**Kick-off: driverless cart tug**

Small assembly plants have people walking bins from store to line all day. They want a low, tape-guided tug that hooks onto a cart by itself, tows it, sets it down and fetches the next. We expect to build 60 a year to order. It sells in the middle of the market, so cost matters, but not ahead of reliable hooking.

**The cart is given**
- 474 mm wide, 596 mm long, on four swivel castors; up to 300 kg loaded.
- Its front rail is 20 mm thick and 30 mm high, with its underside 130 mm above the floor.
- Up to 45 kg may weigh on the hook. A snagged cart may pull it with 1,000 N.

**Running**
- Follow 30 mm magnetic tape, forward and backing up to a cart.
- At least 40 m/min with a full cart, and starts on a 1% slope.
- Bends with the cart up to 50° out of line.
- Hook or release within 8 s, unattended, with the rail up to 8 mm away from its proper place.
- Five hours per charge at 120 W average, from a 24 V supply.

**Floor and space**
- Dry indoor floors, uneven by up to 5 mm between wheels. On a level floor nothing may hang lower than 10 mm.
- Driving straight ahead without a cart: at most 1,300 mm long, 600 mm wide and 500 mm high.
- At most 95 kg.

**People**
- It shares aisles with walkers, so ISO 3691-4 applies.
- It stops within 0.7 m from full speed on the level with a full cart.
- The stop button survives a 250 N palm.
- One person can push a dead tug away, and free a cart from it.

Processes and suppliers are open.

# The design

**What 300 kg asks of two wheels**

I budget 75 kg for the tug, but calculate with 85 kg, to be on the safe side. With castor drag at 3.5%, a 1% slope and 0.2 m/s², the cart asks 103 + 29 + 60 = 192 N. The tug itself, at the same rates, adds 55 N, so the wheels must push 247 N.

Two driven wheels, 400 mm apart, also steer by their speed difference. A single steered drive wheel would need 247 / 0.6 = 412 N on one tyre, plus a steering axis with its own motor and sensor. Two equal drives are simpler.

Each motor gives 150 W at 3,000 rpm, or 0.48 N m. Through 30:1 at 85% that is 12 N m at 100 rpm. On a 150 mm wheel it gives 160 N and 47 m/min. The 247 N takes 9.3 N m a wheel.

**Why the hook trails on its own castors**

The simple layout puts the hook on the tug's tail. At 50° the cart's corner comes forward by 237 × sin 50° = 182 mm, so the hook would stand at least 320 mm behind the axle. There 45 kg makes 141 N m and takes about 517 N off the front castors, 273 mm ahead. That is over half the weight of a 95 kg tug, so the nose would lift.

The hook therefore gets a unit of its own on two 60 mm castors. It swings 60° each way on an upright pin 330 mm behind the axle. The drawbar pitches 3° each way on a cross pin.

**Grip without ballast**

A trailing unit carries its own weight, which the drive wheels then lack. A spring under the drawbar gives some back: 10.8 N/mm × 24 mm = 259 N, 120 mm behind the pitch pin, is 31 N m. That takes 79 N off the hook castors and, by leverage over the front castors, puts about 220 N on the drive wheels. They then carry an estimated 560 N and grip with 340 N at a friction of 0.6. Without the spring they would grip with about 200 N, less than the 208 N that even a start at 0.1 m/s² asks. Ballast over the axle would weigh 23 kg and break the 95 kg limit.

The front castors sit on a rocker, so both drive wheels stay on the floor. Its 3° gives 8 mm up or down at each castor.

**A hook that finds the rail and holds it**

The hook goes under the rail and rises 100 mm behind it. Lowered, its underside is 12 mm above the floor. Its pointed jaw catches a rail up to 11 mm off the rubber pads, then a 10° taper squeezes it 1.5 mm into them. Two pads of about 70 N/mm hold it with 210 N.

A 40 W motor, a 10:1 worm at 65% and a Tr12 × 3 screw at 42% push about 730 N at 15 mm/s. Taken at the jaw's middle, the 45 kg load hangs 92 mm behind the screw, and the guide bushes are 60 mm apart. Each bush level takes 441 × 92 / 60 = 676 N; at a friction of 0.1 that adds 135 N, so with 20 N for the hook itself the lift needs about 600 N. The screw locks itself, so no brake is needed.

If the jaw meets a rail from below with 750 N, the 10 mm S355 hook bends at its rear rod seat, where about 32 mm of width is left: 750 × 126 / 533 mm³ = 177 MPa, half of yield.

**Coming back to centre**

To back up to a cart, the empty hook unit must point straight. A motor on the swing would need an encoder and a clutch for towing. A sprung roller on a heart-shaped cam does it passively, with an estimated 2.3 to 3.8 N m against 0.5 N m of castor drag. Rubber buffers end the swing, and a proximity switch confirms the centre. The cam is 450 HB wear steel, with its flanks milled.

**Fitting five hours under a low hood**

Five hours at 120 W is 600 Wh. Two 12 V, 33 Ah gel blocks hold 792 Wh. Side by side, with tray and slides, they need 294 mm, but the frame has 280 mm inside. So they stand one behind the other, with the controls on a deck above them. The hood tops out at 452 mm.

**Making sixty a year**

- The frame is laser-cut S235, its upright cross plates located by tabs, welded and powder coated. The side plates are 5 mm.
- The shells are vacuum-formed 3 mm ABS, since sixty sets don't pay for injection moulds. Forming asks for taper and generous corners. Both side covers come from one tool.
- Axles and pins are turned from C45. Bearing housings, guide block and crosshead are turned or milled from 6061, with related bores cut in one set-up.
- The column is sawn from 30 × 60 slotted profile. The motor cover is sintered from PA12, which needs no tool.

Gearmotors, castors, batteries, tray slides, sensors, PLC, safety relay, wheel drivers and lift screw are bought. Each axle runs in two 6004 bearings in its own housing, so the gearhead carries torque only.

**Stopping, and being stopped**

The stop button, contact edge, obstacle sensors, feeler and brake-release handle all open one safety relay. It drops two contactors in series and, by separate contacts, the brake supply, which the motors can't feed. The obstacle sensors' near zone must be set to 1 m instead of the model's 0.7 m, and the thin contact edge is only the last resort. With 45 kg on the hook, stopping down a 1% slope takes 0.75 m, and the sensors sit 0.05 m behind the edge, so a zone of 0.7 m would be 0.1 m short. The longer zone costs more stops.

A 250 N palm on the button, 104 mm above the deck, makes 26 N m. The rear panel's three M4 screws stand 13 mm from the tipping edge and take 667 N each.

Power passes up through two grommeted slots in the deck. One wrapped loom arches to the hook unit with slack for the swing.

**Building and servicing it**

The welded frame takes rocker, floor sensors, drives and bumper, then the battery tray, front sensors and the deck, wired on the bench. The hook unit is built on its drawbar and hung on one pin. The spring arm follows, with its spring held short by a bolt, then the shells. A pull knob frees both wheel brakes. A 4 mm key through the lid winds the hook down.

The battery tray runs out on slides, but the nose shell and sensor panel must come off first. I accept that because the batteries are charged on board.

**Check against the brief**

- 300 kg on a 1% slope: met by calculation, 247 N against 320 N of drive and 340 N of grip.
- Speed: met, 47 m/min.
- 45 kg on the hook: met for the lift. Grip falls to an estimated 225 N, and a start at 0.2 m/s² would ask 247 N and slip. So the PLC starts every cart at 0.1 m/s² on the straight, which asks 208 N; the grip is only 8% above that. At 50° one wheel's half, 112 N, is below the 120 N for running and the 171 N for a start on the slope at 0.05 m/s²: missed. With a tenth to spare, the drive wheels must carry 1.1 × 2 × 171 / 0.6 = 627 N instead of 375 N, about 250 N more. A stiffer pitch spring can give part of it; how far it may unload the hook castors, and where the rest comes from within 95 kg, has to be worked out.
- 1,000 N snag: to be tested.
- 50° bends: the swing is met, at 60°. Running there on the level takes about 120 N of the outer wheel's 168 N grip, side pull included. Starting a full cart at 30° on the slope at 0.2 m/s² would take about 196 N and slip, yet a walker may stop the tug there. So the PLC starts at 0.05 m/s² in bends, that is, whenever the centre switch doesn't see its target; at 50° on the slope, 136 / 2 N ahead and 93 N against the turn make 161 N, and 56 N of side pull at right angles brings that to 171 N. That still slips, so these starts also need the extra load on the drive wheels.
- Hooking: 6.7 s and an 11 mm catch, met. The jaw's upright face overlaps the rail by 8 mm; a cart that stands higher by more than that bears on the taper.
- Tape following, both ways: a guide sensor for each direction; to be tested.
- Five hours at 24 V: not shown. It takes 76% of the nominal charge, but gel blocks give less at this rate and with age. The maker's data must confirm 25 Ah over five hours from aged blocks, or larger ones are needed; then to be tested.
- Uneven floor: the rocker gives 8 mm and the drawbar pitches, but the hook unit can't roll against the tug, so one of its castors lifts at 5 mm: missed. The drawbar needs a roll joint with stops; its angle and its effect on hooking, and in bends, where both hook castors stand to one side of it, have to be worked out and tested. Lowest point: met, 12 mm.
- Size: met, about 1,128 × 532 × 452 mm, including the feeler.
- Mass: 75 kg budgeted, perhaps 85 kg; met either way, to be weighed.
- Stopping: 0.47 m, or 0.65 m with 45 kg on the hook, counting 0.15 s delay and no castor drag. The second is only 7% inside the 0.7 m, on an estimated grip, so it stays open until the drive wheels carry more. The brakes' torque has to be specified to match, and the stop tested.
- 250 N palm: met at the panel's screws, with 667 N each against a proof load of about 5,000 N for M4 in 8.8; the bought button's own strength is to be tested.
- Pushing a dead tug and freeing its cart: provided for by knob and key; the effort is to be tested.
- ISO 3691-4: to be assessed. Backing up at 6 m/min, the tug has only its horn and a side feeler to protect walkers; it needs a device that detects people behind it.
- Cost: not costed.

The extra load on the drive wheels, the roll joint, the rear detection, the brakes' torque, the 1 m near zone and the slower starts are not in the model that follows yet; all must be in before release.

design.py (build123d, millimetres) builds the pieces and their assembly, and ends with product, the parts list, where each made piece names the folder of its shop programs. Its other words: bodies: what moves as one, the first standing still; joins: how the copies of a body hold; joints: a tree, each at 0 in the pose drawn; stops: copies that meet at the end of a range; couples: gears, screws, belts and cables; followers: pushed along until they touch; rolls: how it runs on the floor; springs: their two ends; cables: drawn only; order: each copy with the way it comes from, and how far; show: about six seconds of the product at work; along: threaded on before the wire is fixed; yearly: how many are made in a year; spec: the ratings, loads, sizes and flows of such a product; drives: what moves each axis; tools: tool points with their payload; unit: two parts of one bought reducer or screw. Part 1 of 5:

FILE: design.py
"""Cart-towing guided vehicle: a tape-guided tug with a trailing automatic hook.

The origin lies on the floor under the drive axle; the tug drives toward -y, so its left side is +x.
The hook unit has a frame of its own (u across, v backward) on the swing axis.
"""
import functools
import math

from build123d import *


# ---- Shells: vacuum-formed ABS
WALL, PAST = 3, 20  # PAST: how far a forming tool runs on beyond the trim line
DRAFT = 3  # nose and tail taper so that they leave their tools
BODY_HALF, DECK_Z, SKIRT_Z, SHOULDER_R = 245, 320, 80, 25
NOSE_SEAM, TAIL_SEAM, SEAM_GAP = -317, 10, 1
NOSE_REACH, NOSE_PLAN_R, NOSE_BELLY_Z, NOSE_BELLY_R, NOSE_BROW_R = 164, 550, 135, 520, 62
TAIL_REACH, TAIL_PLAN_R, TAIL_BELLY_Z, TAIL_BELLY_R, TAIL_BROW_R = 138, 620, 90, 2000, 32
CHEEK_X, CHEEK_Y, CHEEK_Z, CHEEK_R = 235, -394, 266, 10
SLOT = ((39, 149), (172, 161), (172, 228), (39, 224))  # corners (x, z) of a sensor slot's mouth
SLOT_R, SLOT_DRAFT, SLOT_FLOOR_Y, SLOT_SKEW, SLOT_EDGE_R = 15, 8, -455, 9, 5
WINDOW = ((45, 155), (165, 167), (165, 221), (45, 218))  # the opening in the slot's floor
WINDOW_R = 10
TAIL_NOTCH_W, TAIL_NOTCH_Z, TAIL_NOTCH_R = 120, 118, 10  # for the drawbar
TAIL_SCREW_X, TAIL_SCREW_Y = 153, 26
SIDE_IN = BODY_HALF - SHOULDER_R
SIDE_MID, SIDE_LENGTH = (NOSE_SEAM + TAIL_SEAM) / 2, TAIL_SEAM - NOSE_SEAM - 2 * SEAM_GAP
PORT_Y, PORT_Z, PORT_D, PORT_HOLE = -176, 205, 16, 16.5
HOOD_HALF, HOOD_Z, HOOD_REAR, HOOD_DRAFT, HOOD_EDGE_R = 226, 452, -102, 1.5, 6
HOOD_BROW_Y, HOOD_BROW_R, HOOD_FOOT_Y, HOOD_FOOT_Z = -252, 45, -334, 345
HOOD_RIM_Y, HOOD_RIM_H, HOOD_RIM_R, HOOD_RIM_OUT = -347, 7, 14, 1.5
HOOD_SCREW_YS, HOOD_SCREW_Z = (-290, -135), 345
PLATE_X, PLATE_DOWN, PLATE_L, PLATE_W, PLATE_T = 127, 51, 160, 43, 0.5  # nameplate; PLATE_DOWN: along the slope from the brow
SHELL_HOLE, TAIL_HOLE, SQUEEZE = 9.5, 13, 0.3  # a grommet lies in each screw hole
SHELL_LIPS, END_LIPS, TAIL_LIPS = (3, 1.5), (2.5, 2.5), (2.5, 3)  # a grommet's inner and outer lip
SHELL_SHOULDER, SHELL_HEAD, TAIL_SHOULDER = (6.5, 7), (12, 2.5), (10, 12)  # diameter and length; the screws tighten on their shoulders

# ---- Frame: welded S235
FRAME_IN, FRAME_T, FRAME_LOW, FRAME_TOP = 140, 5, 20, 309
FRAME_OUT = FRAME_IN + FRAME_T
FRAME_FRONT, FRAME_REAR, TAB_PLAY = -410, 80, 0.2
SIDE_WINDOWS = ((-304, 205, 48, 130), (-160, 268, 170, 46), (-5, 250, 90, 70), (-15, 172, 90, 50), (-178, 100, 56, 36), (-102, 75, 60, 60))  # y, z, length, height
TOW_Y, TOW_T, TOW_TOP, TOW_TABS, TOW_TAB, TOW_WINDOW_X, TOW_WINDOW = 60, 10, 150, (50, 120), 30, 92, (56, 76)
CROSS_TOP, CROSS_ARM_Z, CROSS_LOBE, CROSS_LOW, CROSS_TAB = 126, 100, 86, 56, 16
CROSS_TAB_Z = (CROSS_TOP + CROSS_ARM_Z) / 2
NOSE_BAR_W, NOSE_BAR_T, NOSE_BAR_Z = 36, 6, 65
TOP_HALF, TOP_FRONT, TOP_REAR, TOP_OPEN = 170, -340, 44, (240, 306, -152)  # opening: width, length, middle
WELD_NUT_HOLE, WELD_NUT_COLLAR = 10.5, 0.9  # DIN 929 M8
RAIL_T, RAIL_H, RAIL_ZS, RAIL_END = 5, 18, (170, 262), 198  # RAIL_END: from the middle of the side cover
RAIL_X = BODY_HALF - WALL - SHELL_LIPS[0] + SQUEEZE
SIDE_SCREW, END_SCREW = 136, 177.5  # along the rail from its middle

# ---- Wheel drives
AXLE_Z, TRACK, WHEEL_D, WHEEL_W = 75, 400, 150, 40
HUB_D, HUB_DISH_D, HUB_WEB, HUB_HOLE_D, HUB_HOLE_PCD = 138, 120, (195, 215), 22, 74
TREAD_PEG_D, TREAD_PEG_L, TREAD_PEG_ANGLES = 5, 4, range(15, 360, 30)
AXLE_D, AXLE_SLIP, AXLE_SEAT, AXLE_COLLAR_D = 20, 19.97, 20.01, 26  # 6004 bearings on k6 seats
AXLE_IN, AXLE_COLLAR, AXLE_BEARINGS, AXLE_END = 90, 139, (143, 178), 214
KEY_W, KEY_DEPTH, KEY_HUB, GEAR_KEY, WHEEL_KEY = 6, 3.5, 12.8, (114, 36), (204, 16)  # DIN 6885 keys: middle, length
HOUSING_FLANGE_D, HOUSING_FLANGE_T, HOUSING_D, HOUSING_END, HOUSING_SPIGOT_D, HOUSING_LIP_D = 118, 10, 56, 193, 60, 37
GEARHEAD_SQ, GEARHEAD_PCD, GEARHEAD_PILOT_D, GEARHEAD_T, MOTOR_OFFSET = 90, 104, 50, 55, 85  # 90 mm gearhead flange
PILOT_GAP, AXLE_FLOAT = 1, 0.6  # room behind the gearhead's pilot and the bearings' outer rings, so that the screws clamp only the side plate
MOTOR_L, BRAKE_L, BRAKE_LEVER_R, END_WASHER_D, LOCK_WASHER_T = 72, 40, 60, 34, 2.5
DRIVER_Y, DRIVER_Z, DRIVER_HOLES, DRIVER_PLATE = -155, 180, (128, 70), 4

# ---- Rocker and casters
CASTER_X, CASTER_Y, CASTER_H, CASTER_D, CASTER_TRAIL, CASTER_HOLES = 160, -300, 100, 75, 27, (60, 45)
ROCKER_HALF, ROCKER_W, ROCKER_T, ROCKER_Z, ROCK = 202, 70, 8, 84, 3
ROCKER_HUB_W, ROCKER_HUB_H, ROCKER_HUB_HOLES = 50, 32, (36, 50)
PIN_D, PIN_HOLE, PIN_SPAN, PIN_HEAD_D, PIN_HEAD_T = 15.97, 16.2, 100, 22, 4  # one pin serves rocker and drawbar
CLIP_GROOVE_D, CLIP_GROOVE_W, CLIP_T, PIN_PLAY, PIN_TIP = 12, 1.35, 1.3, 0.8, 4  # DIN 6799 clip
BUSH_D, BUSH_OUT, BUSH_L, BUSH_FLANGE, END_FLOAT = 22, 22.04, 20, 3, 1  # ISO 2795 bushes, s7 in H7 seats
ROCKER_HUB_L = PIN_SPAN - 2 * FRAME_T - 2 * BUSH_FLANGE - END_FLOAT

# ---- Bumper
BUMPER_Y, BUMPER_HALF, BUMPER_R, BUMPER_END = -465, 228, 80, -372
BUMPER_T, BUMPER_LOW, EDGE_T = 3, 30, 16
BUMPER_Z = NOSE_BAR_Z - BUMPER_T
BUMPER_SCREWS = [(x, FRAME_FRONT + NOSE_BAR_W / 2) for x in (-120, -40, 40, 120)]

# ---- Batteries, sensors and controls
BATTERY, BATTERY_Y, POST_H, POST = (197, 131, 169), -186, 12, (72, 40)  # one behind the other, posts outward
SLIDE, SLIDE_WEB, SLIDE_Y, SLIDE_Z = (12.7, 350, 50), 5.5, -225, 157  # telescopic slides of the 12.7 mm series
SLIDE_PLAY = 0.5  # such slides take a side space of 12.7 to 13.5
SLIDE_SCREW_YS, RUNNER_SCREW_YS = (-362, -255, -72), (-320, -200, -70)
TRAY_T, TRAY_R, TRAY_Z, TRAY_H, TRAY_PLAY, TRAY_WINDOW = 3, 3, 132, 40, 0.5, (140, 70)
FOAM, FOAM_SQUEEZE, HANDLE_HOLES, HANDLE_OUT = (60, 28, 31), 4, 128, 40  # the foam takes up the 2 mm by which batteries differ
TRAY_HALF, BATTERY_YS = FRAME_IN - SLIDE[0] - SLIDE_PLAY, (BATTERY_Y - BATTERY[1] / 2, BATTERY_Y + BATTERY[1] / 2)
TRAY_FRONT, TRAY_REAR = BATTERY_YS[0] - BATTERY[1] / 2 - FOAM[2] + FOAM_SQUEEZE - TRAY_T, BATTERY_YS[1] + BATTERY[1] / 2 + TRAY_PLAY + TRAY_T
BATTERY_Z = TRAY_Z + TRAY_T
BATTERY_TOP, POST_YS = BATTERY_Z + BATTERY[2] - POST_H, (BATTERY_YS[0] - POST[1], BATTERY_YS[1] + POST[1])
STRAP, STRAP_PAD, TIE_X, TIE_L, CLINCH_HOLE = (238, 44, 3), (180, 18, 2), 110, 175, 8.75
PLUG_AT, PLUG_HOLES = (-352, 226), 28  # (y, z) on the right side plate, behind the nose shell
PANEL_T, PANEL_Z, PANEL_H, PANEL_LEG, PANEL_SCREW_Y, PANEL_SCREW_ZS = 2, 195, 100, 42, -385, (200, 232)
PANEL_PLAY = 0.3  # between each leg and the welded, coated frame
PANEL_HALF = FRAME_OUT + PANEL_PLAY + PANEL_T
EYE_X, EYE_Z, EYE_HOLES, HORN_HOLES = 100, 192, 50, 56
FLOOR_BRACKET_T, FLOOR_BRACKET_Z, FLOOR_SCREW_X, FLOOR_SCREW_Z = 3, 50, 60, 84
GUIDE_Y, REAR_GUIDE_Y, GUIDE_HOLES, MARKER_X, MARKER_HOLES = -205, 175, 56, 112, 24
DECK_T, DECK_HALF = 6, SIDE_IN - SEAM_GAP
DECK_SCREWS = [(x, y) for x in (-157, 157) for y in (-270, -60)]
DECK_SLOTS, DECK_SLOT = ((-190, -212, 90), (190, -212, 90)), (76, 28)  # x, y, turn; length, width
DIN_Y, DIN_L, DIN_SCREW_XS = -185, 340, (-130, 0, 130)  # EN 60715 rail, 35 x 7.5
BOARD, BOARD_AT, BOARD_HOLES, SPACER_H = (110, 62, 1.6), (95, -278), (100, 52), 8
REAR_PANEL_Y, REAR_PANEL_T, REAR_PANEL_FOOT, REAR_PANEL_SCREWS = HOOD_REAR - 1, 4, (370, 32), [(x, -122) for x in (-112, 0, 112)]
VENTS, VENT, VENT_PITCH = ((-192, 428, 4), (95, 352, 8)), (24, 5), 10  # x, z, count
HOOD_BRACKET_T, HOOD_BRACKET_W, HOOD_BRACKET_FOOT = 5, 30, 30
HOOD_BRACKET_X = HOOD_HALF - WALL - SHELL_LIPS[0] + SQUEEZE - (HOOD_SCREW_Z - DECK_Z) * math.tan(math.radians(HOOD_DRAFT))
STOP_AT, START_AT, BREAKER_AT, BUTTON_HOLE = (-38, 424), (-90, 424), (-178, 372), 22.3  # (x, z); IEC 60947-5-1 hole
RESET_AT, ROUTE_AT, JOG_AT, GAUGE_AT, RELEASE_AT = (20, 424), (56, 424), (158, 424), (198, 424), (185, 372)
CONTROLS = (STOP_AT, START_AT, BREAKER_AT, RESET_AT, ROUTE_AT, JOG_AT, GAUGE_AT, RELEASE_AT)
LOOM_AT, LINK_AT, WIRE_AT = (90, 405), (124, 415), (-150, 418)

# ---- Drawbar and swing joint
SWING_Y, SWING, SWING_RANGE, PITCH = 330, 30, 60, 3
TOW_SQ, TOW_HOLES, TOW_BASE_T, TOW_BOSS_H, TOW_BOSS_END, PITCH_Y = 106, 80, 10, 34, 135, 100  # four M10 on an 80 square
DRAWBAR_T, DRAWBAR_R, DRAWBAR_Z, DRAWBAR_BEND, DISC_R = 6, 8, 106, (122, 240), 76
TOW_BOSS_W = PIN_SPAN - 2 * DRAWBAR_T - 2 * BUSH_FLANGE - END_FLOAT
LIFTER_Y, LIFTER_T, LIFTER_HALF, LIFTER_SCREWS = 220, 8, 38, ((-20, 124), (20, 124))  # the arm under the pitch spring
LIFTER_TOP = AXLE_Z - TOW_BOSS_H / 2
PITCH_SPRING_D, PITCH_SPRING_WIRE, PITCH_SPRING_COILS, PITCH_SPRING_FREE = 34, 3.5, 5, 62
SEAT_T, SEAT_SPIGOT_L, SEAT_PILOT_L, SEAT_HOLE = 2, 6, 4, 16
PITCH_SPRING_Z, PITCH_SPRING_FITTED = LIFTER_TOP + SEAT_T, DRAWBAR_Z - DRAWBAR_T - LIFTER_TOP - 2 * SEAT_T
TRACK_T, CAM_R, CAM_OFFSET, CAM_NOTCH_R, CENTRE_SWITCH_R, CENTRE_SWITCH_L = 6, 79.5, 16, 6.5, 44, 42  # a heart cam of two circles
TRACK_Z = DRAWBAR_Z + TRACK_T
LEVER_AT, LEVER_ROLLER, LEVER_L, LEVER_W, LEVER_HUB_D, LEVER_Z = (50, 93), 50.5, 108, 16, 30, 115
ROLLER_D, ROLLER_W, ROLLER_GAP, LEVER_POST_D = 16, 11, 0.6, 22  # cam follower KR 16
SPRING_D, SPRING_WIRE, SPRING_COILS, SPRING_FREE, SPRING_POST_D, SPRING_POST_AT = 24, 2.6, 18, 66, 8, (-56, -22)  # lengths from post to post
BUFFER_D, BUFFER_H, BUFFER_CORE_D, BUFFER_R, LUG_HALF, LUG_L, TARGET_OUT = 20, 15, 12, 62, 14, 58, 1
WIRE_CLIP_Y, WIRE_CLIP_DROP = 215, 9
BUFFER_ANGLE = SWING_RANGE + math.degrees(math.asin((LUG_HALF + BUFFER_D / 2) / BUFFER_R))
SWING_PIN_SEAT, SWING_PIN_SLIP = 25.01, 24.99  # 6005 bearings: the lower on a k6 seat, the upper on h6 and clamped by the cap
SWING_PIN_COLLAR_D, SWING_PIN_STEP_D, SWING_PIN_SPIGOT_D, SWING_PIN_HOLE, SWING_PIN_TOP = 40, 31, 19.97, 20, 177
SWING_PIN_TIP_D, SWING_PIN_GAP = 24.95, 1.2  # its tip slips into the plated cap, and its spigot ends short of the washer
SWING_LOW, SWING_BEARINGS, SWING_HOUSING_D, SWING_PCD, SWING_LIP_D = 114, (119, 159), 72, 59, 42
CAP_D, CAP_Z, CAP_TOP, COLLAR_D, COLLAR_H, COLLAR_SPIGOT_D = 38, 195, 206, 44, 5.3, 38
COLLAR_RECESS_D, COLLAR_RECESS = CAP_D + 1, 1  # keeps the collar clear of the cap's brim

# ---- Hook unit, in its own frame
BASE_HALF, BASE_FRONT, BASE_REAR, BASE_CHAMFER, BASE_Z, BASE_T = 82, -42, 196, 19, 189, 6
APRON_T, APRON_Z, APRON_LOW, APRON_STEP_V, APRON_BOLT_Z = 4, 150, 130, 112, 159
ARM_T, ARM_HALF, ARM_WAIST, LEAD_HOLE = 12, 75, 38, 14
ARM_TOP = BASE_Z - BASE_T
ARM_Z = ARM_TOP - ARM_T
LOOM_U, LOOM_V, LOOM_HOLE, JUNCTION_SCREW_VS, JUNCTION_REAR = 55, -4, 23, (25, 62), 76
TRAILER_U, TRAILER_V, TRAILER_Z, TRAILER_D, TRAILER_TRAIL = 106, 144, 96, 60, 20
BRACKET_T, TRAILER_BRACKET_W, TRAILER_BOLT_PITCH = 5, 40, 22
CLAMP_V, CLAMP_Z, CLAMP_HOLES = 180, 153, 20
SUPPORT_T, SUPPORT_U, SUPPORT_W, SUPPORT_Z, SUPPORT_LOW, SUPPORT_FRONT = 5, 83, 66, 145, 130, 199
SUPPORT_BOLT_V, SUPPORT_BOLT_PITCH, SUPPORT_SET, SUPPORT_HOLES, SKEW_STOP_L = 210, 30, 6, 40, 8
PAD_U, PAD_D, PAD_L, PAD_STUD, PAD_SQUEEZE, CART_SWITCH_L, CART_SWITCH_OUT = SUPPORT_U - SUPPORT_HOLES / 2, 25, 30, 18, 1.5, 32, 14
COLUMN_V, COLUMN_W, COLUMN_D, COLUMN_TOP, T_SLOT_U, CORE_D = 107, 60, 30, 406, 15, 6.8  # 30 series, slot 8
T_SLOT = ((4.1, 0), (4.1, 2.2), (8.25, 2.2), (8.25, 4.8), (5.2, 8.6))  # half width, depth
COLUMN_REAR = COLUMN_V + COLUMN_D / 2
FOOT_T, FOOT_FRONT, FOOT_SCREW_V, LEAD_V, LEAD_BUSH_D = 5, 70, 81, 118, 7
COLUMN_Z = BASE_Z + FOOT_T
GUSSET_T, GUSSET_Z, GUSSET_TOP, GUSSET_BOLT_ZS = 3, 326, 385, (283, 327, 371)
LIFT_HALF, LIFT_REAR, LIFT_TOP, GUARD_T, GUARD_LOW, LID_T = 25, 230, 410, 2, 226, 3
LID_SCREWS = [(u, v) for u in (-17, 17) for v in (150, 213)]
KEY_HOLE = 7  # in the lid, for a key that winds the hook down by hand
HEAD_Z, HEAD_BOLT_Z, HEAD_BOLT_CLEAR, GUARD_SCREWS = 365, 388, 10.4, [(u, z) for u in (-15, 15) for z in (375, 397)]
HEAD_TOP = LIFT_TOP - LID_T
STROKE, LEAD, SCREW_V, THRUST_Z = 100, 3, 208, 380  # Tr12 x 3
ROD_D, ROD_VS, ROD_SPIGOT, ROD_SEAT = 16, (138, 174), 4, 16.03  # h6 shaft, ground as sold
GUIDE_HALF, GUIDE_DOWELS, TOWER_HALF, TOWER_R, TOWER_PLAY, FINGER_GAP = 30, ((-21, 156), (21, 156)), 14, 7, 0.3, 25
GUIDE_SCREWS = [(u, v) for u in (-21, 21) for v in (136, 174)]
NUT_FLANGE_T, NUT_L, NUT_FLOAT, NUT_SHOULDER, LIFT_BUFFER = 5, 23, 0.75, (5, 5.2), (16, 5)
THRUST_LIP_D, SCREW_POCKET, MAGNET_HOLE = 18, (14, 9), 6.1
CROSSHEAD_Z, CROSSHEAD_T, CROSSHEAD_HALF, CROSSHEAD_VS, NUT_D, NUT_SCREW_U = 336, 24, 21, (126, 224), 22, 16
NUT_HOLE = NUT_D + 2 * NUT_FLOAT
HOOK_Z, HOOK_T, HOOK_W, HOOK_SEAT = 122, 10, 50, 3
GUIDE_Z, TOWER_TOP, TOWER_REAR = HOOK_Z + FINGER_GAP, CROSSHEAD_Z - STROKE - LIFT_BUFFER[1], ROD_VS[1] + TOWER_HALF
SPRING_Z = (LEVER_Z + BUSH_L + ARM_Z) / 2
JAW_V, JAW_D, JAW_FACE, JAW_TAPER, JAW_H, JAW_TIP_D, JAW_SPIGOT_D, JAW_SPIGOT_L = 300, 30, 16, 10, 36, 4, 16, 6  # JAW_TAPER: degrees
WORM_V, WORM_Z, WORM_SCREWS = 225, 203, [(u, v) for u in (-14, 14) for v in (202, 236)]
RED_HALF, RED_FRONT, RED_REAR, RED_LOW, RED_TOP, RED_R, RED_WALL = 113, 196.5, 249, 171.5, 228, 9, 2.5
RED_HORN_Z, RED_HORN_HALF, RED_HORN_REAR, RED_SCREW_U = 350, (36, 29), 238, 70
FEELER_V, FEELER_Z, FEELER_SCREW_US = 210, 197, (72, 96)

# ---- The user's cart, in a frame on the swing axis
CART_TURN, CART_U, CART_W, CART_L, CART_Z, CART_RAIL = 24, -116, 474, 596, 160, (20, 30)
CART_SKEW = SWING - CART_TURN
CART_FRONT = JAW_V * math.cos(math.radians(CART_SKEW)) - JAW_D / 2 - CART_RAIL[0]
SUPPORT_V = JAW_V - JAW_D / 2 - CART_RAIL[0] + PAD_SQUEEZE - PAD_L  # the support brackets as set for its rail
BIN_H, CART_CASTER_IN = 200, 48  # dolly, bins and goods are the user's

# ---- Standard parts
PITCHES = {3: 0.5, 4: 0.7, 5: 0.8, 6: 1, 8: 1.25, 10: 1.5, 12: 1.75}
TAP_DRILLS = {3: 2.5, 4: 3.3, 5: 4.2, 6: 5, 8: 6.8, 10: 8.5, 12: 10.2}
CLEAR = {3: 3.4, 4: 4.5, 5: 5.5, 6: 6.6, 8: 9, 10: 11}
CAP_HEADS = {3: (5.5, 2.5), 4: (7, 3), 5: (8.5, 4), 6: (10, 5), 8: (13, 6), 10: (16, 8), 12: (18, 10)}  # diameter, key
FLAT_KEYS = {4: 2.5, 5: 3, 6: 4, 8: 5}
NUT_FLATS = {6: 10, 8: 13, 10: 16}
LOCK_NUTS = {6: (5.2, 7), 8: (6.8, 9.2), 10: (8.4, 11.4)}  # height of the hexagon, and overall
WASHERS = {6: (6.4, 12, 1.6)}
B6004, B6005, B708 = (20, 42, 12, 27), (25, 47, 12, 32), (8, 22, 7, 12.5)  # bore, outside, width, inner ring
AXLE_BORE, SWING_BORE, BEARING_FLOAT = 42.01, 47.01, 0.4  # H7 seats in which the outer rings slide, and the swing bearings' end gap
THRUST_BORE = 21.98  # N7
DOWEL_D, DOWEL_L, DOWEL_TIGHT, DOWEL_SLIP, LEAD_IN = 5, 16, 4.98, 5.02, 0.5
DOWEL_SLOT = (6, 5.04)  # length and width; it lies along the line between a pair of dowels

UP, DOWN, LEFT, RIGHT, BACK, AHEAD = (0, 0, 1), (0, 0, -1), (1, 0, 0), (-1, 0, 0), (0, 1, 0), (0, -1, 0)
ON_FLOOR, UNDER = (Align.CENTER, Align.CENTER, Align.MIN), (Align.CENTER, Align.CENTER, Align.MAX)


# ======== Modelling aids

def tan(degrees):
    return math.tan(math.radians(degrees))


def polar(r, degrees):
    return r * math.cos(math.radians(degrees)), r * math.sin(math.radians(degrees))


def grid(dx, dy, x=0, y=0):
    """The four corners of a hole pattern."""
    return [(x + i * dx / 2, y + j * dy / 2) for i in (-1, 1) for j in (-1, 1)]


def both(half):
    """A half outline from the middle line and back to it, completed by its mirror image."""
    return [*half, *((-x, y) for x, y in reversed(half) if x)]


def spot(point, way=UP):
    """A place whose z axis points this way."""
    return Location(Plane(point, z_dir=way))


def outline(points, radius=0):
    """A polygon, its corners rounded."""
    area = sum(a[0] * b[1] - a[1] * b[0] for a, b in zip(points, [*points[1:], points[0]]))
    with BuildSketch() as shape:
        Polygon(*(points if area > 0 else points[::-1]), align=None)
        if radius:
            fillet(shape.vertices(), radius)
    return shape.sketch


def turned(*profile):
    """A round body from the corners (diameter, z) of its half section; a third number chamfers that corner."""
    with BuildPart() as body:
        with BuildSketch(Plane.XZ) as half:
            add(outline([(p[0] / 2, p[1]) for p in profile]))
            for d, z, size in (p for p in profile if len(p) > 2):
                chamfer(half.vertices().sort_by_distance((d / 2, z, 0))[0], size)
        revolve(axis=Axis.Z)
    return body.part


def ring(bore, d, length, edge=0):
    edge = (edge,) if edge else ()
    return turned((bore, 0, *edge), (d, 0, *edge), (d, length, *edge), (bore, length, *edge))


def block(xs, ys, zs):
    return Solid.make_box(abs(xs[1] - xs[0]), abs(ys[1] - ys[0]), abs(zs[1] - zs[0]), Plane((min(xs), min(ys), min(zs))))


def peg(d, length, start, way=UP):
    return Solid.make_cylinder(d / 2, length, Plane(start, z_dir=way))


def bent(middle, t, r):
    """The section of a sheet t thick along its middle line, bent with the inside radius r."""
    with BuildSketch() as section:
        with BuildLine():
            FilletPolyline(*middle, radius=r + t / 2)
        trace(line_width=t)
    return section.sketch


def drilled(d, depth):
    """The room of a blind hole below z = 0, with the drill's point."""
    return turned((0, 0), (d, 0), (d, -depth), (0, -depth - 0.3 * d))


def tapped(d, depth):
    """The room of a blind tapped hole below z = 0, drilled three pitches deeper than its thread."""
    core, bottom = TAP_DRILLS[d], depth + 3 * PITCHES[d]
    return turned((0, 0), (d, 0), (d, -depth), (core, -depth), (core, -bottom), (0, -bottom - 0.3 * core))


def countersunk(d, depth):
    """The room of a hole for an ISO 10642 screw, below z = 0."""
    head = 2.24 * d
    return turned((0, 0), (head, 0), (CLEAR[d], (CLEAR[d] - head) / 2), (CLEAR[d], -depth), (0, -depth))


def seat(d, depth, through=0):
    """The room of a bore below z = 0 with a lead-in at its mouth, and at both ends if it goes through."""
    end = [(d, LEAD_IN - depth), (d + 2 * LEAD_IN, -depth)] if through else [(d, -depth)]
    return turned((0, 0), (d + 2 * LEAD_IN, 0), (d, -LEAD_IN), *end, (0, -depth))


# ======== Shells. Each body is the outside at wall = 0 and the forming tool at wall = WALL.

def end_cap(reach, plan_r, belly_z, belly_r, brow_r, wall):
    """A bowed end of the body, pointing to +y from its seam at y = 0."""
    low, top, half = SKIRT_Z - 3 * PAST, DECK_Z - wall, BODY_HALF - wall
    upright = Axis((0, reach - plan_r, 0), UP)

    def belly(z):
        return reach - belly_r + math.sqrt((belly_r - wall) ** 2 - (z - belly_z) ** 2), z

    with BuildPart() as bow:
        with BuildSketch(Plane.YZ) as profile:
            with BuildLine():
                ThreePointArc(belly(low), belly(belly_z), belly(top))
                Polyline(belly(top), (reach - plan_r, top), (reach - plan_r, low), belly(low))
            make_face()
            fillet(profile.vertices().group_by(Axis.Y)[-1].sort_by(Axis.X)[-1], brow_r - wall)
        revolve(profile.sketch.rotate(upright, -90), upright, 180)
    with BuildPart() as end:
        add(bow.part.rotate(Axis((0, 0, DECK_Z), LEFT), -DRAFT))
        with BuildSketch(Plane.XY.offset(SKIRT_Z - PAST)):
            add(outline(both([(half + PAST * tan(DRAFT), -PAST), (half - 2 * reach * tan(DRAFT), 2 * reach)])))
        extrude(amount=DECK_Z, mode=Mode.INTERSECT)
        flanks = end.faces().sort_by(Axis.X)
        corners = [e for f in (flanks[0], flanks[-1]) for e in f.edges() if e.center().Y > 1 - PAST and e.center().Z > SKIRT_Z]
        fillet(corners, SHOULDER_R - wall)
    return end.part


def slot_recess(wall):
    """The drawn-in rim of the left sensor slot."""
    mouth = Plane.XZ.offset(NOSE_REACH - NOSE_SEAM)
    with BuildPart() as recess:
        for depth in (0, 3 * PAST):
            with BuildSketch(mouth.offset(-depth)):
                add(outline(SLOT, SLOT_R))
                offset(amount=wall + 1 - depth * tan(SLOT_DRAFT))
        loft(ruled=True)
        split(bisect_by=Plane((SLOT[0][0], SLOT_FLOOR_Y + wall, 0), z_dir=(tan(SLOT_SKEW), -1, 0)))
    return recess.part


@functools.cache
def nose_body(wall):
    cap = end_cap(NOSE_REACH, NOSE_PLAN_R, NOSE_BELLY_Z, NOSE_BELLY_R, NOSE_BROW_R, wall)
    cheek = Plane((CHEEK_X - wall, CHEEK_Y, 0), x_dir=(tan(DRAFT), 1, 0), z_dir=(1, -tan(DRAFT), 0))
    with BuildPart() as nose:
        add(cap.rotate(Axis.Z, 180).translate((0, NOSE_SEAM, 0)))
        split(bisect_by=Plane.YZ)
        add(slot_recess(wall), mode=Mode.SUBTRACT)
        fillet(nose.edges(Select.NEW), SLOT_EDGE_R - wall)
        for step in (0, PAST):  # the lower corner steps in behind a 45 degree bevel
            with BuildSketch(cheek.offset(step)):
                add(outline([(-4 * PAST, 0), (0, 0), (0, CHEEK_Z), (-4 * PAST, CHEEK_Z - PAST)], CHEEK_R))
                offset(amount=1 + step + wall * tan(22.5))
        loft(ruled=True, mode=Mode.SUBTRACT)
        mirror(about=Plane.YZ)
    return nose.part


def make_nose_shell():
    with BuildPart() as nose:
        add(nose_body(0))
        add(nose_body(WALL), mode=Mode.SUBTRACT)
        split(bisect_by=Plane.XY.offset(SKIRT_Z))
        split(bisect_by=Plane.XZ.offset(-NOSE_SEAM))
        with BuildSketch(Plane.XZ.offset(-CHEEK_Y)):
            add(outline(WINDOW, WINDOW_R))
            mirror(about=Plane.YZ)
        extrude(amount=NOSE_REACH, mode=Mode.SUBTRACT)
        with BuildSketch(Plane.YZ):
            with Locations(*[(SIDE_MID - END_SCREW, z) for z in RAIL_ZS]):
                Circle(SHELL_HOLE / 2)
        extrude(amount=BODY_HALF, both=True, mode=Mode.SUBTRACT)
    return nose.part


@functools.cache
def tail_body(wall):
    return end_cap(TAIL_REACH, TAIL_PLAN_R, TAIL_BELLY_Z, TAIL_BELLY_R, TAIL_BROW_R, wall).translate((0, TAIL_SEAM, 0))


def make_tail_shell():
    with BuildPart() as tail:
        add(tail_body(0))
        add(tail_body(WALL), mode=Mode.SUBTRACT)
        split(bisect_by=Plane.XY.offset(SKIRT_Z))
        split(bisect_by=Plane.XZ.offset(-TAIL_SEAM), keep=Keep.BOTTOM)
        with BuildSketch(Plane.XZ):
            with Locations((0, SKIRT_Z)):
                RectangleRounded(TAIL_NOTCH_W, 2 * (TAIL_NOTCH_Z - SKIRT_Z), TAIL_NOTCH_R)
        extrude(amount=-2 * TAIL_REACH, mode=Mode.SUBTRACT)
        with BuildSketch(Plane.YZ):
            with Locations(*[(SIDE_MID + END_SCREW, z) for z in RAIL_ZS]):
                Circle(SHELL_HOLE / 2)
        extrude(amount=BODY_HALF, both=True, mode=Mode.SUBTRACT)
        with Locations(*[(x, TAIL_SCREW_Y, DECK_Z) for x in (-TAIL_SCREW_X, TAIL_SCREW_X)]):
            Hole(TAIL_HOLE / 2, PAST)
    return tail.part


def side_body(wall):
    """The side cover about its own middle, y = 0."""
    with BuildPart() as side:
        with BuildSketch(Plane.XZ) as section:
            add(outline([(SIDE_IN - PAST, SKIRT_Z - PAST), (BODY_HALF - wall, SKIRT_Z - PAST), (BODY_HALF - wall, DECK_Z - wall), (SIDE_IN - PAST, DECK_Z - wall)]))
            fillet(section.vertices().group_by(Axis.Y)[-1].sort_by(Axis.X)[-1], SHOULDER_R - wall)
        extrude(amount=SIDE_LENGTH / 2 + PAST, both=True)
    return side.part


def make_side_cover():
    with BuildPart() as cover:
        add(side_body(0))
        add(side_body(WALL), mode=Mode.SUBTRACT)
        add(block((SIDE_IN, BODY_HALF + 1), (-SIDE_LENGTH / 2, SIDE_LENGTH / 2), (SKIRT_Z, DECK_Z + 1)), mode=Mode.INTERSECT)
        with BuildSketch(Plane.YZ):
            with Locations(*[(y, z) for y in (-SIDE_SCREW, SIDE_SCREW) for z in RAIL_ZS]):
                Circle(SHELL_HOLE / 2)
            with Locations((PORT_Y - SIDE_MID, PORT_Z)):
                Circle(PORT_HOLE / 2)
        extrude(amount=BODY_HALF, mode=Mode.SUBTRACT)
    return cover.part


@functools.cache
def hood_body(wall):
    low, half = DECK_Z - PAST, HOOD_HALF - wall
    with BuildPart() as rim:
        for z in (low, DECK_Z + HOOD_RIM_H - wall):
            with BuildSketch(Plane.XY.offset(z)):
                with Locations((0, HOOD_RIM_Y)):
                    RectangleRounded(2 * (HOOD_HALF + HOOD_RIM_OUT), HOOD_REAR - HOOD_RIM_Y + 2 * PAST, HOOD_RIM_R, align=(Align.CENTER, Align.MIN))
                offset(amount=(DECK_Z - z) * tan(HOOD_DRAFT) - wall)
        loft(ruled=True)
        fillet(rim.edges().group_by(Axis.Z)[-1], WALL + 1 - wall)
    with BuildPart() as hood:
        with BuildSketch(Plane.YZ) as side:
            add(outline([(HOOD_REAR + PAST, low), (HOOD_REAR + PAST, HOOD_Z), (HOOD_BROW_Y, HOOD_Z), (HOOD_FOOT_Y, HOOD_FOOT_Z),
                         (HOOD_FOOT_Y - (HOOD_FOOT_Z - low) * tan(DRAFT), low)]))
            fillet(side.vertices().sort_by_distance((HOOD_BROW_Y, HOOD_Z, 0))[0], HOOD_BROW_R)
            fillet(side.vertices().sort_by_distance((HOOD_FOOT_Y, HOOD_FOOT_Z, 0))[0], HOOD_EDGE_R + 2)
            if wall:
                offset(amount=-wall)
        extrude(amount=HOOD_HALF + PAST, both=True)
        with BuildSketch(Plane.XZ):
            add(outline(both([(half + PAST * tan(HOOD_DRAFT), low), (half - (HOOD_Z - low) * tan(HOOD_DRAFT), HOOD_Z + PAST)])))
        extrude(amount=-2 * HOOD_RIM_Y, mode=Mode.INTERSECT)
        flanks = hood.faces().sort_by(Axis.X)
        fillet([e for f in (flanks[0], flanks[-1]) for e in f.edges() if e.center().Y < HOOD_REAR and e.center().Z > low + PAST / 2], HOOD_EDGE_R - wall)
        add(rim.part)
    return hood.part


def make_hood():
    with BuildPart() as hood:
        add(hood_body(0))
        add(hood_body(WALL), mode=Mode.SUBTRACT)
        split(bisect_by=Plane.XY.offset(DECK_Z))
        split(bisect_by=Plane.XZ.offset(-HOOD_REAR))
        with BuildSketch(Plane.YZ):
            with Locations(*[(y, HOOD_SCREW_Z) for y in HOOD_SCREW_YS]):
                Circle(SHELL_HOLE / 2)
        extrude(amount=BODY_HALF, both=True, mode=Mode.SUBTRACT)
    return hood.part


def make_nameplate():
    with BuildPart() as plate:
        with BuildSketch():
            RectangleRounded(PLATE_L, PLATE_W, 2)
        extrude(amount=PLATE_T)
    return plate.part


# ======== Frame. The cross members' tabs locate them in the side plates' slots.

def make_side_plate():
    """Drawn in the tug's (y, z). The notch over the rocker is its stop."""
    stop_z = ROCKER_Z + FRAME_OUT * tan(ROCK) + (CASTER_H + ROCKER_T - ROCKER_Z) / math.cos(math.radians(ROCK))
    notch, leg, arch_z, foot_z = ROCKER_W / 2 + 2, FRAME_FRONT + NOSE_BAR_W, CASTER_H - 5, NOSE_BAR_Z + NOSE_BAR_T
    with BuildPart() as plate:
        with BuildSketch():
            add(outline([(FRAME_REAR, FRAME_LOW), (FRAME_REAR, FRAME_TOP - 36), (TOP_REAR, FRAME_TOP), (TOP_FRONT, FRAME_TOP), (FRAME_FRONT, PANEL_Z + PANEL_H / 2),
                         (FRAME_FRONT, foot_z), (leg, foot_z), (leg, arch_z), (CASTER_Y - notch, arch_z), (CASTER_Y - notch, stop_z), (CASTER_Y + notch, stop_z),
                         (CASTER_Y + notch, arch_z), (CASTER_Y + CASTER_D, arch_z), (CASTER_Y + 2 * CASTER_D, FRAME_LOW)], 2.5))
            for y, z, length, height in SIDE_WINDOWS:
                with Locations((y, z)):
                    RectangleRounded(length, height, 12, mode=Mode.SUBTRACT)
            with Locations(*[(TOW_Y + TOW_T / 2, z) for z in TOW_TABS]):
                Rectangle(TOW_T + TAB_PLAY, TOW_TAB + TAB_PLAY, mode=Mode.SUBTRACT)
            with Locations(*[(CASTER_Y + s * (PIN_SPAN - FRAME_T) / 2, CROSS_TAB_Z) for s in (-1, 1)]):
                Rectangle(FRAME_T + TAB_PLAY, CROSS_TAB + TAB_PLAY, mode=Mode.SUBTRACT)
        extrude(amount=FRAME_T)
        with Locations((0, AXLE_Z)):
            Hole((HOUSING_SPIGOT_D + 0.3) / 2)
            with PolarLocations(GEARHEAD_PCD / 2, 4, 45):
                Hole(CLEAR[8] / 2)
        with Locations(*grid(*DRIVER_HOLES, DRIVER_Y, DRIVER_Z)):
            Hole(4 / 2)
        with Locations(*[(PANEL_SCREW_Y, z) for z in PANEL_SCREW_ZS]):
            Hole(5 / 2)
        with Locations(*[(y, SLIDE_Z) for y in SLIDE_SCREW_YS]):
            Hole(CLEAR[4] / 2)
        with Locations(*[(PLUG_AT[0] + s * PLUG_HOLES / 2, PLUG_AT[1]) for s in (-1, 1)]):
            Hole(3 / 2)
    return plate.part


def make_tow_plate():
    with BuildPart() as plate:
        with BuildSketch():
            with Locations((0, FRAME_LOW)):
                Rectangle(2 * FRAME_IN, TOW_TOP - FRAME_LOW, align=(Align.CENTER, Align.MIN))
            with Locations(*[(0, z) for z in TOW_TABS]):
                Rectangle(2 * FRAME_OUT - 1, TOW_TAB)
            with Locations(*[(x, (FRAME_LOW + TOW_TOP) / 2) for x in (-TOW_WINDOW_X, TOW_WINDOW_X)]):
                RectangleRounded(*TOW_WINDOW, 12, mode=Mode.SUBTRACT)
        extrude(amount=TOW_T)
        with Locations(*grid(TOW_HOLES, TOW_HOLES, 0, AXLE_Z)):
            Hole(10 / 2)
    return plate.part


def make_rocker_plate():
    with BuildPart() as plate:
        with BuildSketch():
            add(outline(both([(CROSS_LOBE - 10, CROSS_LOW), (CROSS_LOBE, CROSS_ARM_Z), (FRAME_IN, CROSS_ARM_Z), (FRAME_IN, CROSS_TOP)]), 2.5))
            with Locations((0, CROSS_TAB_Z)):
                Rectangle(2 * FRAME_OUT - 1, CROSS_TAB)
        extrude(amount=FRAME_T)
        with Locations((0, ROCKER_Z)):
            Hole(PIN_HOLE / 2)
        with Locations((-FLOOR_SCREW_X, FLOOR_SCREW_Z), (FLOOR_SCREW_X, FLOOR_SCREW_Z)):
            Hole(5 / 2)
    return plate.part


def make_nose_bar():
    with BuildPart() as bar:
        with BuildSketch():
            RectangleRounded(2 * FRAME_OUT + 16, NOSE_BAR_W, 3)
        extrude(amount=NOSE_BAR_T)
        with Locations(*[(x, 0) for x, _ in BUMPER_SCREWS]):
            Hole(6 / 2)
    return bar.part


def make_top_frame():
    with BuildPart() as frame:
        with BuildSketch():
            add(outline(both([(TOP_HALF, TOP_FRONT), (TOP_HALF, TOP_REAR)]), 6))
            with Locations((0, TOP_OPEN[2])):
                RectangleRounded(*TOP_OPEN[:2], 10, mode=Mode.SUBTRACT)
        extrude(amount=FRAME_T)
        with Locations(*DECK_SCREWS):
            Hole(5 / 2)
        with Locations((-TAIL_SCREW_X, TAIL_SCREW_Y), (TAIL_SCREW_X, TAIL_SCREW_Y)):
            Hole(WELD_NUT_HOLE / 2)
    return frame.part


def make_cover_rail():
    x, y = RAIL_X - RAIL_T / 2, RAIL_END - RAIL_T / 2
    with BuildPart() as rail:
        extrude(bent([(FRAME_OUT, -y), (x, -y), (x, y), (FRAME_OUT, y)], RAIL_T, RAIL_T), RAIL_H / 2, both=True)
        with Locations(*[spot((RAIL_X, s * y, 0), LEFT) for s in (-1, 1) for y in (SIDE_SCREW, END_SCREW)]):
            Hole(5 / 2, RAIL_T)
    return rail.part


# ======== Wheel drives. The round pieces lie along z, which is the distance from the tug's middle.

def make_axle():
    seat_end = AXLE_BEARINGS[1] + B6004[2]
    with BuildPart() as axle:
        add(turned((0, AXLE_IN), (AXLE_SLIP, AXLE_IN, 1), (AXLE_SLIP, AXLE_COLLAR), (AXLE_COLLAR_D, AXLE_COLLAR), (AXLE_COLLAR_D, AXLE_BEARINGS[0]),
                   (AXLE_SEAT, AXLE_BEARINGS[0]), (AXLE_SEAT, seat_end), (AXLE_SLIP, seat_end + 1), (AXLE_SLIP, AXLE_END, 1), (0, AXLE_END)))
        with BuildSketch(Plane.YZ.offset(AXLE_D / 2 - KEY_DEPTH)):
            for middle, length in (GEAR_KEY, WHEEL_KEY):
                with Locations((0, middle)):
                    SlotOverall(length, KEY_W, rotation=90)
        extrude(amount=KEY_W, mode=Mode.SUBTRACT)
        with Locations((0, 0, AXLE_END)):
            add(tapped(8, 18), mode=Mode.SUBTRACT)
    return axle.part


def make_axle_housing():
    flange, recess, floor = FRAME_OUT + HOUSING_FLANGE_T, AXLE_BEARINGS[0] + PILOT_GAP, AXLE_BEARINGS[1] + B6004[2] + AXLE_FLOAT
    with BuildPart() as housing:
        add(turned((GEARHEAD_PILOT_D, FRAME_IN + 0.2, LEAD_IN), (HOUSING_SPIGOT_D, FRAME_IN + 0.2, LEAD_IN), (HOUSING_SPIGOT_D, FRAME_OUT),
                   (HOUSING_FLANGE_D, FRAME_OUT, LEAD_IN), (HOUSING_FLANGE_D, flange, LEAD_IN), (HOUSING_D, flange), (HOUSING_D, HOUSING_END, 1),
                   (HOUSING_LIP_D, HOUSING_END), (HOUSING_LIP_D, floor), (AXLE_BORE, floor), (AXLE_BORE, recess, LEAD_IN), (GEARHEAD_PILOT_D, recess)))
        with Locations((0, 0, flange)):
            with PolarLocations(GEARHEAD_PCD / 2, 4, 45):
                Hole(CLEAR[8] / 2)
    return housing.part


def spacer(bore, d, length):
    with BuildPart() as sleeve:
        add(ring(bore, d, length, 0.3))
    return sleeve.part


def make_axle_sleeve():
    return spacer(AXLE_D + 0.25, AXLE_COLLAR_D, AXLE_BEARINGS[1] - AXLE_BEARINGS[0] - B6004[2])


def make_wheel_spacer():
    return spacer(AXLE_D + 0.25, AXLE_COLLAR_D, HUB_WEB[0] - AXLE_BEARINGS[1] - B6004[2])


def tread_pegs(z):
    """Holes in the hub's rim; the tread fills them, and is so keyed to it."""
    return [spot((*polar(HUB_D / 2 + 1, a), z), (*polar(1, a), 0)) * drilled(TREAD_PEG_D, TREAD_PEG_L + 1) for a in TREAD_PEG_ANGLES]


def make_wheel_hub():
    inner, outer = (TRACK - WHEEL_W) / 2, (TRACK + WHEEL_W) / 2
    with BuildPart() as hub:
        add(turned((AXLE_D, HUB_WEB[0], LEAD_IN), (HUB_DISH_D, HUB_WEB[0]), (HUB_DISH_D, inner, LEAD_IN), (HUB_D, inner), (HUB_D, outer),
                   (HUB_DISH_D, outer, LEAD_IN), (HUB_DISH_D, HUB_WEB[1]), (AXLE_D, HUB_WEB[1], LEAD_IN)))
        add(block((0, KEY_HUB), (-KEY_W / 2, KEY_W / 2), HUB_WEB), mode=Mode.SUBTRACT)
        with Locations((0, 0, HUB_WEB[1])):
            with PolarLocations(HUB_HOLE_PCD / 2, 6, 30):
                Hole(HUB_HOLE_D / 2)
        add(tread_pegs(TRACK / 2), mode=Mode.SUBTRACT)
    return hub.part


def make_tread():
    """Moulded onto the hub; crowned, which also draws it from the mould."""
    crown = WHEEL_W / 2 * tan(1.5)
    with BuildPart() as tread:
        add(turned((HUB_D, -WHEEL_W / 2), (WHEEL_D - 2 * crown, -WHEEL_W / 2, 2), (WHEEL_D, 0), (WHEEL_D - 2 * crown, WHEEL_W / 2, 2), (HUB_D, WHEEL_W / 2)))
        add(tread_pegs(0))
    return tread.part


def make_end_washer():
    with BuildPart() as disc:
        Cylinder(END_WASHER_D / 2, FRAME_T, align=ON_FLOOR)
        Hole(CLEAR[8] / 2)
    return disc.part


# ======== Rocker and bumper

def make_rocker_beam():
    with BuildPart() as beam:
        with BuildSketch():
            RectangleRounded(2 * ROCKER_HALF, ROCKER_W, 8)
        extrude(amount=ROCKER_T)
        with Locations(*grid(*CASTER_HOLES, CASTER_X), *grid(*CASTER_HOLES, -CASTER_X)):
            Hole(8 / 2)
        with Locations(*grid(*ROCKER_HUB_HOLES)):
            Hole(CLEAR[6] / 2)
    return beam.part


def make_rocker_hub():
    with BuildPart() as hub:
        Box(ROCKER_HUB_W, ROCKER_HUB_H, ROCKER_HUB_L)
        with Locations((0, 0, ROCKER_HUB_L / 2)):
            add(seat(BUSH_D, ROCKER_HUB_L, through=True), mode=Mode.SUBTRACT)
        with Locations(*[spot((x, ROCKER_HUB_H / 2, z), BACK) for x, z in grid(*ROCKER_HUB_HOLES)]):
            add(tapped(6, 14), mode=Mode.SUBTRACT)
    return hub.part


def make_pivot_pin():
    groove, end = -PIN_SPAN - PIN_PLAY, -PIN_SPAN - PIN_PLAY - CLIP_GROOVE_W - PIN_TIP
    with BuildPart() as pin:
        add(turned((0, PIN_HEAD_T), (PIN_HEAD_D, PIN_HEAD_T, LEAD_IN), (PIN_HEAD_D, 0), (PIN_D, 0), (PIN_D, groove), (CLIP_GROOVE_D, groove),
                   (CLIP_GROOVE_D, groove - CLIP_GROOVE_W), (PIN_D, groove - CLIP_GROOVE_W), (PIN_D, end, 1), (0, end)))
    return pin.part


def bumper_line(inset):
    """The bumper's run from one end to the other, this far inside the rail's outer face."""
    x, y = BUMPER_HALF - inset, BUMPER_Y + inset
    return [(-x, BUMPER_END), (-x, y), (x, y), (x, BUMPER_END)]


def make_bumper_plate():
    with BuildPart() as plate:
        with BuildSketch() as shape:
            add(outline(bumper_line(0)))
            fillet(shape.vertices().group_by(Axis.Y)[0], BUMPER_R)
        extrude(amount=BUMPER_T)
        with Locations(*BUMPER_SCREWS):
            Hole(CLEAR[6] / 2)
    return plate.part


def make_bumper_rail():
    with BuildPart() as rail:
        extrude(bent(bumper_line(BUMPER_T / 2), BUMPER_T, BUMPER_R - BUMPER_T), BUMPER_Z - BUMPER_LOW, dir=UP)
    return rail.part


# ======== Battery tray, sensor carriers and the control deck

def make_battery_tray():
    """It runs out through the nose on two telescopic slides, which lock it in and out."""
    middle = (TRAY_FRONT + TRAY_REAR) / 2
    x, y = TRAY_HALF - TRAY_T - TRAY_R, (TRAY_REAR - TRAY_FRONT) / 2 - TRAY_T - TRAY_R
    wall = bent([(-1, TRAY_T / 2), (TRAY_R + TRAY_T / 2, TRAY_T / 2), (TRAY_R + TRAY_T / 2, TRAY_H)], TRAY_T, TRAY_R)
    with BuildPart() as tray:
        with BuildSketch():
            with Locations((0, middle)):
                Rectangle(2 * x, 2 * y)
            with Locations(*[(0, v) for v in BATTERY_YS]):
                RectangleRounded(*TRAY_WINDOW, 15, mode=Mode.SUBTRACT)
        extrude(amount=TRAY_T)
        for origin, way, half in (((x, middle), LEFT, y - 4), ((-x, middle), RIGHT, y - 4), ((0, middle + y), BACK, x - 4), ((0, middle - y), AHEAD, x - 4)):
            extrude(Plane(origin, x_dir=way, z_dir=Vector(way).cross(Vector(UP))) * wall, half, both=True)
        with Locations(*[spot((0, v, SLIDE_Z - TRAY_Z), LEFT) for v in RUNNER_SCREW_YS]):
            Hole(CLEAR[4] / 2)
        with Locations(*[spot((s * HANDLE_HOLES / 2, TRAY_FRONT, SLIDE_Z - TRAY_Z), AHEAD) for s in (-1, 1)]):
            Hole(CLEAR[5] / 2, TRAY_T)
        with Locations((-TIE_X, BATTERY_Y), (TIE_X, BATTERY_Y)):
            Hole(CLINCH_HOLE / 2)  # for M6 self-clinching nuts
    return tray.part


def make_battery_strap():
    with BuildPart() as strap:
        with BuildSketch():
            RectangleRounded(*STRAP[:2], 6)
        extrude(amount=STRAP[2])
        with Locations((-TIE_X, 0), (TIE_X, 0)):
            Hole(CLEAR[6] / 2)
    return strap.part


def make_sensor_panel():
    """Its front face lies at y = 0; the legs straddle the side plates."""
    x, screw_y = PANEL_HALF - PANEL_T / 2, PANEL_SCREW_Y - FRAME_FRONT + 2 * PANEL_T
    with BuildPart() as panel:
        extrude(bent([(-x, PANEL_LEG), (-x, PANEL_T / 2), (x, PANEL_T / 2), (x, PANEL_LEG)], PANEL_T, PANEL_T), PANEL_H / 2, both=True)
        with BuildSketch(Plane.XZ):
            for middle, pitch in ((-EYE_X, EYE_HOLES), (0, HORN_HOLES), (EYE_X, EYE_HOLES)):
                with Locations((middle, EYE_Z - PANEL_Z)):
                    Circle(7)
                    with GridLocations(pitch, 0, 2, 1):
                        Circle(CLEAR[4] / 2)
        extrude(amount=-PANEL_T, mode=Mode.SUBTRACT)
        with BuildSketch(Plane.YZ):
            with Locations(*[(screw_y, z - PANEL_Z) for z in PANEL_SCREW_ZS]):
                Circle(CLEAR[5] / 2)
        extrude(amount=PANEL_HALF, both=True, mode=Mode.SUBTRACT)
    return panel.part


FLOOR_BRACKET_Y = CASTER_Y + PIN_SPAN / 2
FLOOR_SENSOR_SCREWS = [(-GUIDE_HOLES / 2, GUIDE_Y), (GUIDE_HOLES / 2, GUIDE_Y), (MARKER_X - MARKER_HOLES / 2, GUIDE_Y), (MARKER_X + MARKER_HOLES / 2, GUIDE_Y)]

def make_floor_sensor_bracket():
    """Aluminium, to keep steel away from the sensors; the slots set their height."""
    t, half, top = FLOOR_BRACKET_T, FLOOR_SCREW_X + 16, FLOOR_SCREW_Z + 16
    with BuildPart() as bracket:
        section = bent([(FLOOR_BRACKET_Y + t / 2, top), (FLOOR_BRACKET_Y + t / 2, FLOOR_BRACKET_Z + t / 2), (GUIDE_Y, FLOOR_BRACKET_Z + t / 2)], t, t + 1)
        extrude(Plane.YZ * section, half, both=True)
        with BuildSketch(Plane.XY.offset(FLOOR_BRACKET_Z)):
            add(outline([(-half - 10, GUIDE_Y - 16), (MARKER_X + 22, GUIDE_Y - 16), (MARKER_X + 22, GUIDE_Y + 16), (-half - 10, GUIDE_Y + 16)], 4))
        extrude(amount=t)
        with Locations(*[(x, y, FLOOR_BRACKET_Z) for x, y in FLOOR_SENSOR_SCREWS]):
            Hole(CLEAR[4] / 2, t + 1)
        with BuildSketch(Plane.XZ.offset(-FLOOR_BRACKET_Y)):
            with Locations((-FLOOR_SCREW_X, FLOOR_SCREW_Z), (FLOOR_SCREW_X, FLOOR_SCREW_Z)):
                SlotCenterToCenter(10, CLEAR[5], rotation=90)
            with Locations((0, top)):
                RectangleRounded(36, 2 * (top - ROCKER_Z + 14), 6)  # clears the rocker pin's head
        extrude(amount=-t, mode=Mode.SUBTRACT)
    return bracket.part


HOOD_BRACKET_HOLES = [(HOOD_BRACKET_X - HOOD_BRACKET_FOOT + 9, y) for y in (-7, 7)]
HOOD_BRACKET_PLACES = [Location((0, y, DECK_Z), (0, 0, turn)) for turn in (0, 180) for y in HOOD_SCREW_YS]
HOOD_BRACKET_SCREWS = [tuple((place * Pos(*hole)).position)[:2] for place in HOOD_BRACKET_PLACES for hole in HOOD_BRACKET_HOLES]


def make_deck():
    with BuildPart() as deck:
        with BuildSketch():
            with Locations((0, SIDE_MID)):
                RectangleRounded(2 * DECK_HALF, SIDE_LENGTH, 2)
            with Locations(*[Location((x, y), turn) for x, y, turn in DECK_SLOTS]):
                SlotOverall(*DECK_SLOT, mode=Mode.SUBTRACT)
        extrude(amount=DECK_T)
        with Locations(*[(x, y, DECK_T) for x, y in DECK_SCREWS]):
            add(countersunk(5, DECK_T), mode=Mode.SUBTRACT)
        with Locations(*[(x, DIN_Y) for x in DIN_SCREW_XS], *REAR_PANEL_SCREWS, *HOOD_BRACKET_SCREWS):
            Hole(4 / 2)
        with Locations(*grid(*BOARD_HOLES, *BOARD_AT)):
            Hole(3 / 2)
    return deck.part


def make_rear_panel():
    """Closes the hood from behind. It stands on z = 0 with its outer face at y = 0."""
    t, high = REAR_PANEL_T, HOOD_Z - WALL - DECK_Z - 1
    half = HOOD_HALF - WALL - 1
    with BuildPart() as panel:
        extrude(Plane.YZ * bent([(-t / 2, 2 * t + 1), (-t / 2, t / 2), (-REAR_PANEL_FOOT[1], t / 2)], t, t), REAR_PANEL_FOOT[0] / 2, both=True)
        with BuildSketch(Plane.XZ):
            add(outline(both([(half, 2 * t + 0.5), (half - high * tan(HOOD_DRAFT), high)]), 4))
            for (x, z), d in (*((xz, BUTTON_HOLE) for xz in CONTROLS), (LOOM_AT, 25.3), (LINK_AT, 16.3), (WIRE_AT, 12.3)):
                with Locations((x, z - DECK_Z)):
                    Circle(d / 2, mode=Mode.SUBTRACT)
            for x, z, count in VENTS:
                with Locations((x, z - DECK_Z)), GridLocations(VENT_PITCH, 0, count, 1):
                    SlotOverall(*VENT, rotation=90, mode=Mode.SUBTRACT)  # for warm air and the batteries' gas
        extrude(amount=t)
        with Locations(*[(x, y - REAR_PANEL_Y) for x, y in REAR_PANEL_SCREWS]):
            Hole(CLEAR[4] / 2)
    return panel.part


def make_hood_bracket():
    t, high = HOOD_BRACKET_T, HOOD_SCREW_Z - DECK_Z
    with BuildPart() as bracket:
        section = bent([(HOOD_BRACKET_X - HOOD_BRACKET_FOOT, t / 2), (HOOD_BRACKET_X - t / 2, t / 2), (HOOD_BRACKET_X - t / 2, high + 9)], t, t)
        extrude(Plane.XZ * section, HOOD_BRACKET_W / 2, both=True)
        with Locations(*HOOD_BRACKET_HOLES):
            Hole(CLEAR[4] / 2)
        with Locations(spot((HOOD_BRACKET_X, 0, high), LEFT)):
            Hole(5 / 2, t)
    return bracket.part


def make_relay_board():
    with BuildPart() as board:
        with BuildSketch():
            Rectangle(*BOARD[:2])
        extrude(amount=BOARD[2])
        with Locations(*grid(*BOARD_HOLES)):
            Hole(3.2 / 2)
    return board.part
